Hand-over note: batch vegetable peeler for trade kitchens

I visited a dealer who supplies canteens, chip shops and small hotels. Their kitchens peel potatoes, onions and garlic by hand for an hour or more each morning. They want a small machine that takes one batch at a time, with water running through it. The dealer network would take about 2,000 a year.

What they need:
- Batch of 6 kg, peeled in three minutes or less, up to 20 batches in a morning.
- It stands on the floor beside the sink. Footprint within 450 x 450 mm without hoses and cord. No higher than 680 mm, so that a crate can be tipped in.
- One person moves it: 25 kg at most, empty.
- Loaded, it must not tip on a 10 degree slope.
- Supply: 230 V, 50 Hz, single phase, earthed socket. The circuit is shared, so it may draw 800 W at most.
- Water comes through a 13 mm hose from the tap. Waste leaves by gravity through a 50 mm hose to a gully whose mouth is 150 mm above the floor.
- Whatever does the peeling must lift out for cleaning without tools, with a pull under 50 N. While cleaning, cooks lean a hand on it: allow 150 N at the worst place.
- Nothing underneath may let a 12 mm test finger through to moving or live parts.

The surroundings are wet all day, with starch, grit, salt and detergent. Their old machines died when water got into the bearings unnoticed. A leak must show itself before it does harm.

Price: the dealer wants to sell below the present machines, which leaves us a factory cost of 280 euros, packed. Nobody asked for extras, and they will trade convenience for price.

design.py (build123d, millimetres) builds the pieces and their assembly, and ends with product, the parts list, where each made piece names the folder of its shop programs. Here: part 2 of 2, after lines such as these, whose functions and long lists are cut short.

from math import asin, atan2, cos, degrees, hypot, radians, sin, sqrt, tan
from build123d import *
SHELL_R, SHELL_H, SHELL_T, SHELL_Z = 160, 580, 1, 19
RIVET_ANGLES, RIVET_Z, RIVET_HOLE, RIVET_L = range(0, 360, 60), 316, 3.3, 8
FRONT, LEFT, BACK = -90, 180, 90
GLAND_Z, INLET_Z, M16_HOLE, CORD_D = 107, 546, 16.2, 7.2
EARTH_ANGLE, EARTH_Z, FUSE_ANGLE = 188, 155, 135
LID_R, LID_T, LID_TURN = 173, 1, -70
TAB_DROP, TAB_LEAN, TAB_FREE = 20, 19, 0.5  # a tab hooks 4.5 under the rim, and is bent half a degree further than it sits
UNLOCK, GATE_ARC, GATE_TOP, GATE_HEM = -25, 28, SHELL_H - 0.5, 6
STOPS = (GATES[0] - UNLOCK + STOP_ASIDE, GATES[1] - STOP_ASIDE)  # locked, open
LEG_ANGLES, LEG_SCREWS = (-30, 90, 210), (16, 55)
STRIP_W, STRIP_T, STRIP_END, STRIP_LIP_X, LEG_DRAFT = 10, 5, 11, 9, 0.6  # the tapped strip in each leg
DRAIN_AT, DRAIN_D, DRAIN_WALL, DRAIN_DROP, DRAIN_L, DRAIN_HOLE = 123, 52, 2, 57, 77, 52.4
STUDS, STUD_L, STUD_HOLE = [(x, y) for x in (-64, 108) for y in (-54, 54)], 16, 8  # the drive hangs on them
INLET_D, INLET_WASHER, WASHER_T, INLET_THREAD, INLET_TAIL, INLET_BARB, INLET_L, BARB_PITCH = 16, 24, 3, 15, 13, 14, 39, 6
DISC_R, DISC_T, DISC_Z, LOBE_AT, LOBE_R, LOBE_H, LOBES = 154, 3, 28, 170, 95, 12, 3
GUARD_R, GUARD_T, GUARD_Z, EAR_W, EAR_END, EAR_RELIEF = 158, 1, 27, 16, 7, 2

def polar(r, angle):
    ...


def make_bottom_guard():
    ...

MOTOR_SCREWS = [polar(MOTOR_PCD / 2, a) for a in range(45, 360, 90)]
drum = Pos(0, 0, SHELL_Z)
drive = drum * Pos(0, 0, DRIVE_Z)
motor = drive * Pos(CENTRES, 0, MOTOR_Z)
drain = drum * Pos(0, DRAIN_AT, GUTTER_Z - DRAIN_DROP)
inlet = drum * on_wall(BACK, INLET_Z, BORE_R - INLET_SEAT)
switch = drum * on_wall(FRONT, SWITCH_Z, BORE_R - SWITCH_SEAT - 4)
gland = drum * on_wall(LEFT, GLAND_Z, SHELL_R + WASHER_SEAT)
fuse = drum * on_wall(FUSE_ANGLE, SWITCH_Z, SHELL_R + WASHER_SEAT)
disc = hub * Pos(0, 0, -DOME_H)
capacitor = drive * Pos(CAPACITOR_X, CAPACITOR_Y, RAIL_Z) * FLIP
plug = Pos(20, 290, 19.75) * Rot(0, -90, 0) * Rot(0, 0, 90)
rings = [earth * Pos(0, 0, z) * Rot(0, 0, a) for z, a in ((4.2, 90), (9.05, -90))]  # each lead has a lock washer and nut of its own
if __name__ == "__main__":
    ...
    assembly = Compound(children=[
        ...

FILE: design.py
        drum * Pos(0, 0, GUARD_Z) * Rot(0, 0, LEG_ANGLES[0]) * make_bottom_guard(),  # Bottom guard-1
    ])

    def copies(name, count):
        return [f"{name}-{k + 1}" for k in range(count)]

    def at(place, *point):
        return [round(v, 3) for v in (place * Pos(*point)).position]

    def way(angle, rise=0):
        return [*polar(1, angle), rise]

    def made(material, finish, **more):
        return {"material": material, "finish": finish, **more}

    def bought(name, material=None, finish=None, grams=None, **more):
        return {"bought": name, **{k: v for k, v in (("material", material), ("finish", finish), ("grams", grams)) if v}, **more}

    def thread(male, d, pitch, start, end, x=0, y=0):
        return {"male": male, "d": d, "pitch": pitch, "from": [x, y, start], "to": [x, y, end]}

    def put(names, side=None, travel=30, **more):
        return {"put": [names] if isinstance(names, str) else names, **({"from": side, "travel": travel} if side else {}), **more}

    def lead(d, finish, *points):
        return {"d": d, "finish": finish, "through": [["frame", list(p), list(v)] for p, v in points]}

    SS, STEEL = ("stainless steel 304", "stainless steel"), ("galvanised steel DX51D", "zinc steel")
    MOTOR = "single-phase induction motor IEC 71 B14, 230 V, 370 W, 1370 rpm, with a thermal protector that stays open until the supply is off"
    SWITCH, GLAND = "toggle switch M12, on-off, DPST, 10 A 250 V", "nylon cable gland M16 x 1.5 with strain relief, for a 7 mm cord, IP68"
    FOOT, FUSE = "levelling foot M8 x 20, rubber base 38", "sealed panel fuse holder M12 with fuse 5 x 20, T 4 A 250 V"
    made_pieces = {
        **{name: made(*SS) for name in ("Shell", "Lid", "Chamber floor", "Seal cap", "Drain stub", "Drain spout", "Weep tube", "Bottom guard", "Peeling disc", "Sweeper", "Disc hub")},
        "Nut strip": made(*SS, threads=[thread(False, 6, 1, 0, STRIP_T, 0, z) for z in LEG_SCREWS]),
        "Shaft": made("stainless steel 420", "stainless steel"),
        "Bearing housing": made("aluminium A356", "aluminium"), "Large pulley": made("aluminium A356", "aluminium"),
        "Small pulley": made("aluminium 6061-T6", "aluminium"), "Pulley spacer": made("aluminium 6061-T6", "aluminium"),
        "Drive base": made(*STEEL), "Motor cradle": made(*STEEL), "Leg": made("PA6-GF30", "#2b2b2d plastic"),
        "Water inlet": made("acetal (POM)", "white plastic", threads=[thread(True, 16, 1.5, 2.5, INLET_THREAD)]),
        "Inlet washer": made("rubber EPDM", "black rubber"), "Legend plate": made("PC", "#f2a71b plastic")}
    bought_pieces = {
        "Motor housing": bought(MOTOR, "aluminium", "grey paint", 5280, threads=[thread(False, 6, 1, 0, -11, x, y) for x, y in MOTOR_SCREWS]),
        "Motor cowl": bought(MOTOR, "mild steel", "black paint", 180),
        "Motor shaft": bought(MOTOR, "steel C45", "steel", 540, threads=[thread(False, 5, 0.8, 30, 17.5)]),
        "Capacitor": bought("motor run capacitor 16 uF 450 V, 40 x 70, leads, M8 stud", "PP", "white plastic", 100, threads=[thread(True, 8, 1.25, -10, 0)]),
        "Belt": bought("ribbed belt 8 PJ 432", "rubber", "black rubber", 32),
        "Bearing inner ring": bought("BEARING 6203"), "Bearing outer ring": bought("BEARING 6203"),  # ordered as 2RS
        "Lip seal": bought("rotary shaft seal 16 x 30 x 7, type A, nbr, stainless spring", "rubber NBR", "black rubber", 7.8),
        "V-ring": bought("V-ring shaft seal VA-16, nitrile", "rubber NBR", "black rubber", 0.9),
        "Sealant": bought("food-grade silicone sealant, 40 ml", "silicone", "light grey rubber", 42),
        "Abrasive facing": bought("abrasive compound, F24 corundum in food-grade epoxy resin, 260 g", "epoxy resin", "#4a4642 plastic", 260),
        "Floor stud": bought("weld stud M6 x 16, ISO 13918 PT, stainless A2", *SS, 3, threads=[thread(True, 6, 1, 1, STUD_L)]),
        "Stop pin": bought("plain weld pin 6 x 10, ISO 13918 UT, stainless A2", *SS, 2.4),
        "Panel washer": bought("flat sealing washer 12 x 16 x 2, EPDM", "rubber EPDM", "black rubber", 0.2),
        "Gland washer": bought("flat sealing washer 16 x 20 x 2, EPDM", "rubber EPDM", "black rubber", 0.3),
        "Circlip": bought("bore circlip DIN 472 40 x 1.75, groove 42.5 x 1.85", "spring steel", "blackened steel", 5),
        "Key": bought("parallel key DIN6885 A 5 x 5 x 20, steel C45", "steel C45", "steel", 3.7),
        "Drive pin": bought("slotted spring pin ISO 8752 6 x 28, heavy duty, stainless", "stainless spring steel 301", "stainless steel", 3.7),
        "Switch bush": bought(SWITCH, "brass", "nickel", 12, threads=[thread(True, 12, 1, 4, 12)]),
        **{name: bought("thin panel nut M12x1, hexagon 15, 2.8 thick, brass", "brass", "nickel", 2, threads=[thread(False, 12, 1, 0, 2.8)])
           for name in ("Switch nut", "Fuse nut")},
        "Switch case": bought(SWITCH, "thermoset plastic", "black plastic", 13), "Switch lever": bought(SWITCH, "brass", "chrome", 5.5),
        "Switch terminals": bought(SWITCH, "brass", "tin", 1.6),
        "Fuse holder": bought(FUSE, "thermoset plastic", "black plastic", 7, threads=[thread(True, 12, 1, 0, -10)]),
        "Fuse terminals": bought(FUSE, "brass", "tin", 0.3),
        "Gland": bought(GLAND, "PA6", "black plastic", 6.4, threads=[thread(True, 16, 1.5, 0, -9)]),
        "Gland nut": bought("gland locknut M16 x 1.5, nylon", "PA6", "black plastic", 1.3, threads=[thread(False, 16, 1.5, 0, 5)]),
        "Plug": bought("earthed mains plug CEE 7/7, 10 A 250 V, moulded on a cord 3 x 1 mm2", "PVC", "black plastic", 196),
        "Earth stud": bought("weld stud M4 x 16, ISO 13918 PT, stainless A2", *SS, 1.7, threads=[thread(True, 4, 0.7, 1, 16)]),
        "Ring terminal": bought("insulated ring terminal M4 for 1 mm2", "copper", "tin", 0.6),
        "Earth washer": bought("toothed lock washer M4, DIN 6797 A, 4.3 x 8, stainless A2", *SS, 0.2),
        "Foot pad": bought(FOOT, "rubber", "#2b2b2d rubber", 17), "Foot stud": bought(FOOT, "mild steel", "zinc steel", 12, threads=[thread(True, 8, 1.25, 0, 20)]),
        "Rivet": bought("sealed blind rivet 3.2 x 8, dome, stainless A2, grip 3 to 5", *SS, 0.7, set=True),
        "Pulley washer": bought("heavy penny washer M6, 6.4 x 25 x 3, zinc steel", "mild steel", "zinc steel", 10.8),
        "End washer": bought("heavy penny washer M5, 5.3 x 20 x 3, zinc steel", "mild steel", "zinc steel", 6.9),
        **{name: bought(size, *SS) for name, size in {
            "Stud washer": "ISO7089 M6", "Stud nut": "ISO7040 M6", "Inlet nut": "ISO4035 M16x1.5", "Leg screw": "ISO7380 M6x12", "Earth nut": "ISO4032 M4"}.items()},
        **{name: bought(size) for name, size in {
            "Base screw": "ISO4017 M6x12", "Pulley screw": "ISO4017 M6x16", "Clamp screw": "ISO4017 M6x12", "Clamp washer": "ISO7089 M6",
            "Tension screw": "ISO4017 M6x30", "Tension nut": "ISO4032 M6", "Clinch nut": "CLINCH M6", "Motor screw": "ISO7380 M6x12",
            "End screw": "ISO4017 M5x12", "Capacitor nut": "ISO4035 M8", "Foot insert": "INSERT M8x12"}.items()}}

    ABOVE, BELOW, OUT = [0, 0, 1], [0, 0, -1], [1, 0, 0]
    SWITCH_COPIES = ["Switch bush-1", "Switch case-1", "Switch terminals-1", "Switch lever-1"]
    LID_WAY = [*polar(sin(radians(TAB_LEAN)), LID_TURN + UNLOCK), cos(radians(TAB_LEAN))]  # up and forward, so that the front tab unhooks

    # The cord lies in a hank behind the machine. Inside, its cores part: live goes through the fuse, live and neutral through
    # the switch to the motor, and earth to its stud and on to the motor.
    cord_end, box = at(gland, 0, 0, -30), motor * Pos(-84, -65, -95)
    hank = [p for k in (0, 1) for p in (
        ((-235, 262 + 16 * k, 4 + 8 * k), (0.6, 0.8, 0)), ((-165, 362 - 18 * k, 4), (1, 0.2, 0)), ((-105 - 12 * k, 300, 4), (0, -1, 0)),
        ((-170, 255 + 12 * k, 4), (-1, 0.1, 0)), ((-250, 296 - 10 * k, 20), (-1, 0.9, 0)), ((-325, 362 - 22 * k, 4), (-1, 0.1, 0)),
        ((-366 + 12 * k, 285, 4), (0, -1, 0)), ((-315, 188 + 22 * k, 4), (1, -0.1, 0)))]
    cables = [
        lead(CORD_D, "black rubber", (cord_end, way(LEFT)), (at(gland, 0, 0, 25), way(LEFT)), ((-258, 80, 75), (-0.1, 0.8, -0.6)),
             *hank, ((-180, 300, 12), (1, 0.3, 0)), (at(plug, 0, 0, 62), OUT)),
        lead(2.4, "green plastic", (cord_end, OUT), *[(at(rings[0], x, 0, 1.65), ABOVE) for x in (20, 7)]),
        lead(2.4, "green plastic", *[(at(rings[1], x, 0, 1.65), ABOVE) for x in (7, 20)], (at(box, -3, 0, 0), way(BACK))),
        lead(2.4, "brown plastic", (cord_end, OUT), (at(fuse, -3, 0, -35), way(FUSE_ANGLE))),
        lead(2.4, "brown plastic", (at(fuse, 3, 0, -35), way(FUSE_ANGLE + 180)), (at(switch, -9.5, 5.25, -28), way(FRONT))),
        lead(2.4, "blue plastic", (cord_end, OUT), (at(switch, -9.5, -5.25, -28), way(FRONT))),
        *[lead(2.4, colour, (at(switch, 0, y, -28), way(BACK)), (at(box, 2, 0, y / 4), way(BACK))) for colour, y in (("brown plastic", 5.25), ("blue plastic", -5.25))],
        *[lead(2.6, "black plastic", (at(capacitor, x, 0, 110), BELOW), (at(box, x / 3 - 1, 0, -4), way(BACK))) for x in (-4, 4)]]

    product = {
        "name": "Batch vegetable peeler, 6 kg",
        "yearly": 2000,
        "pieces": {**{name: {"folder": name.lower().replace(" ", "_"), **piece} for name, piece in made_pieces.items()}, **bought_pieces},
        "bodies": {
            "frame": ["Shell-1"], "lid": ["Lid-1"], "lever": ["Switch lever-1"],
            "disc": ["Peeling disc-1", "Abrasive facing-1", "Disc hub-1", *copies("Sweeper", LOBES)],
            "spindle": ["Shaft-1", "Drive pin-1", "Key-1", "Pulley spacer-1", "Large pulley-1", "Pulley washer-1", "Pulley screw-1",
                        *copies("Bearing inner ring", 2), *copies("V-ring", 2)],
            "rotor": ["Motor shaft-1", "Small pulley-1", "End washer-1", "End screw-1"]},

        # The screws of pulleys and legs go in with thread locker, which is not listed as a join
        "joins": [
            ["Sealant-1", "Shell-1", "glue"], ["Sealant-1", "Chamber floor-1", "glue"],  # it only seals: groove and rivets carry the floor
            *[[name, "Shell-1", "weld"] for name in ("Earth stud-1", *copies("Stop pin", 2))],  # stud welds
            *[[name, "Chamber floor-1", "weld"] for name in copies("Floor stud", 4)],
            ["Seal cap-1", "Chamber floor-1", "weld"], ["Drain stub-1", "Chamber floor-1", "weld"],  # TIG, all round
            ["Drain stub-1", "Drain spout-1", "weld"], ["Drain spout-1", "Shell-1", "weld"],
            *[[name, "Peeling disc-1", "weld"] for name in ("Disc hub-1", *copies("Sweeper", LOBES))],
            ["Abrasive facing-1", "Peeling disc-1", "glue"],  # spread on the blasted disc, and cured
            ["Weep tube-1", "Bearing housing-1", "glue"],  # retaining compound
            ["Drive pin-1", "Shaft-1", "press"],  # 6.4 across when free, drawn as fitted
            ["Lip seal-1", "Seal cap-1", "press"], ["Circlip-1", "Bearing housing-1", "snap"],
            *[[name, "Shaft-1", "press"] for name in (*copies("Bearing inner ring", 2), *copies("V-ring", 2))],
            *[[name, "Drive base-1", "press"] for name in copies("Clinch nut", 6)],
            *[[name, leg, "press"] for name, leg in zip(copies("Foot insert", 3), copies("Leg", 3))]],  # melted in; the knurl is not drawn

        "joints": [
            {"name": "motor", "type": "hinge", "on": "frame", "moves": "rotor", "at": at(motor, 0, 0, 0), "axis": ABOVE},
            {"name": "spindle", "type": "hinge", "on": "frame", "moves": "spindle", "at": at(drive, 0, 0, 0), "axis": ABOVE},
            {"name": "switch", "type": "hinge", "on": "frame", "moves": "lever", "at": at(switch, 0, 0, 7.8), "axis": ABOVE, "range": [0, 26],
             "holds_by": ["Switch lever-1", "Switch bush-1"]},
            {"name": "lid", "type": "turn-slide", "on": "frame", "moves": "lid", "at": at(drum, 0, 0, SHELL_H), "axis": LID_WAY, "about": ABOVE,
             "range": {"slide": [0, 400], "turn": [UNLOCK, 0]}, "comes_out": True, "holds_by": "hand", "after": {"lid.turn": UNLOCK}},
            {"name": "disc", "type": "slide", "on": "spindle", "moves": "disc", "at": at(drive, 0, 0, DISC_Z), "axis": ABOVE, "range": [0, 280],
             "comes_out": True, "holds_by": "hand", "after": {"lid.turn": UNLOCK, "lid.slide": 400}}],  # its weight keeps it on the pin
        # The disc turns anticlockwise, so the load drags the lid toward its locked stop.
        "stops": [{"joint": "lid.turn", "at": angle, "between": ["Lid-1", pin]} for angle, pin in zip((0, UNLOCK), copies("Stop pin", 2))],
        # The cradle slides 4.7 mm each way to set the belt, with a spanner from below; once clamped it counts as part of the frame
        "couples": [{"follows": "spindle", "drive": "motor", "between": ["Large pulley-1", "Small pulley-1"], "belt": "Belt-1"}],
        "cables": cables,
        "order": [
            put("Shell-1"), *[put(name, way(a)) for name, a in zip(copies("Stop pin", 2), STOPS)],
            put("Earth stud-1", way(EARTH_ANGLE + 180)), put("Earth nut-3", way(EARTH_ANGLE + 180)),
            {"group": "drain", "steps": [put("Drain spout-1"), put("Drain stub-1", ABOVE)]},
            put("@drain", path=[[0, -50, 0], [0, 0, 350]]),
            {"group": "floor", "steps": [put("Chamber floor-1"), put("Seal cap-1", ABOVE), put(copies("Floor stud", 4), BELOW)]},
            put("@floor", ABOVE, 290),  # its flutes pass the ribs, and it lands on the groove
            *[put(name, way(a)) for name, a in zip(copies("Rivet", 6), RIVET_ANGLES)],
            put("Sealant-1", in_place="poured"), put("Lip seal-1", BELOW),
            put("Inlet washer-1", way(FRONT)), put("Water inlet-1", way(FRONT), 50), put("Inlet nut-1", way(BACK), 50),
            *[step for k, a in enumerate(LEG_ANGLES, 1) for step in (
                {"group": f"leg {k}", "steps": [put(f"Leg-{k}"), put(f"Foot insert-{k}", BELOW), put(f"Nut strip-{k}", [*polar(-tan(radians(LEG_DRAFT)), a), -1], 70),
                                                put([f"Foot pad-{k}", f"Foot stud-{k}"], BELOW)]},
                put(f"@leg {k}", way(a)), put(f"Leg screw-{k + 3}", way(a + 180), 15))],
            {"group": "drive", "steps": [
                put("Bearing housing-1"), put("Weep tube-1", way(LEFT)),
                {"group": "spindle", "steps": [put("Shaft-1"), put(["Bearing inner ring-1", "Bearing outer ring-1"], ABOVE, 90),
                                               put(["Bearing inner ring-2", "Bearing outer ring-2"], BELOW, 50)]},
                put("@spindle", BELOW, 120), put("Circlip-1", BELOW, 40), put("V-ring-2", ABOVE, 70),
                {"group": "base", "steps": [put("Drive base-1"), put(copies("Clinch nut", 4), ABOVE), put(["Clinch nut-5", "Clinch nut-6"], OUT, 10)]},
                put("@base", BELOW, 320), put(copies("Base screw", 4), BELOW),
                put("Pulley spacer-1", BELOW, 40), put("Key-1", OUT, 10),
                put("Large pulley-1", BELOW, 50), put("Pulley washer-1", BELOW), put("Pulley screw-1", BELOW),
                put("Capacitor-1", BELOW), put("Capacitor nut-1", ABOVE)]},
            put("@drive", BELOW, 400), put(copies("Stud washer", 4), BELOW), put(copies("Stud nut", 4), BELOW),
            put("V-ring-1", ABOVE, 60), put("Drive pin-1", OUT),
            {"group": "motor", "steps": [
                put("Motor cradle-1"), put(["Motor housing-1", "Motor cowl-1", "Motor shaft-1"], BELOW, 40), put(copies("Motor screw", 4), ABOVE),
                put("Small pulley-1", ABOVE, 40), put("End washer-1", ABOVE), put("End screw-1", ABOVE)]},
            put("@motor", BELOW, 320), put(copies("Clamp washer", 4), BELOW), put(copies("Clamp screw", 4), BELOW),
            put("Belt-1", in_place="wound"),  # endless: passed between the pulleys, then dropped into the grooves with the cradle slid inward
            *[step for k in (1, 2) for step in (
                {"group": f"jack {k}", "steps": [put(f"Tension screw-{k}"), put(f"Tension nut-{k}", OUT)]}, put(f"@jack {k}", way(LEFT), 22))],
            put("Panel washer-1", way(BACK)),
            put(SWITCH_COPIES, path=[[0, 13, 0], [2.5, 0, 0], [0, 25, 0]]), *[put(name, path=[[0, -9, 0], [-2.5, 0, 0], [0, -25, 0]]) for name in ("Legend plate-1", "Switch nut-1")],
            put("Panel washer-2", way(FUSE_ANGLE)), put(["Fuse holder-1", "Fuse terminals-1"], way(FUSE_ANGLE), 40), put("Fuse nut-1", way(FUSE_ANGLE + 180), 40),
            put("Gland washer-1", way(LEFT)), put("Gland-1", way(LEFT)), put("Gland nut-1", OUT), put("Plug-1", ABOVE),
            *[put(f"{name}-{k}", way(EARTH_ANGLE + 180)) for k in (1, 2) for name in ("Ring terminal", "Earth washer", "Earth nut")],
            put("Bottom guard-1", BELOW, 60), *[put(f"Leg screw-{k}", way(a + 180), 15) for k, a in enumerate(LEG_ANGLES, 1)],
            {"group": "disc", "steps": [put("Disc hub-1"), put("Peeling disc-1", ABOVE, 70), put(copies("Sweeper", LOBES), BELOW),
                                        put("Abrasive facing-1", in_place="poured")]},
            put("@disc", ABOVE, 280), put("Lid-1", LID_WAY, 60, turn={"at": at(drum, 0, 0, SHELL_H), "axis": ABOVE, "angle": UNLOCK})],
        "show": [
            {"move": {"motor": 4320}, "seconds": 2, "steady": True}, {"move": {"switch": 26}, "seconds": 0.3},
            {"move": {"lid.turn": UNLOCK}, "seconds": 0.4}, {"move": {"lid.slide": 400}, "seconds": 0.7},
            {"move": {"disc": 280}, "seconds": 0.9}, {"move": {"disc": 0}, "seconds": 0.7},
            {"move": {"lid.slide": 0}, "seconds": 0.7}, {"move": {"lid.turn": 0}, "seconds": 0.4}],
        "carries": [{"on": ["Abrasive facing-1"], "newtons": 60}],
        "spec": {
            "volts": 230, "watts": 580,  # drawn from the supply, for 370 W at the motor's shaft
            "size": [None, None, SHELL_Z + SHELL_H + LID_T],
            "loads": [{"joint": "spindle", "newton_metres": 20},  # at stall; the motor is rated 10.7 here
                      {"on": "Peeling disc-1", "newtons": 200, "way": BELOW, "at": at(disc, -DISC_R + 5, 0, DISC_T)}],  # a hand leans on its edge
            # The chamber between inlet and drain is open to the air through the lid.
            "flows": [{"of": "water", "bar": 0, "in": at(inlet, 0, 0, INLET_THREAD), "out": at(drain, 0, DRAIN_L / 2, 0), "bore": 8}]}}
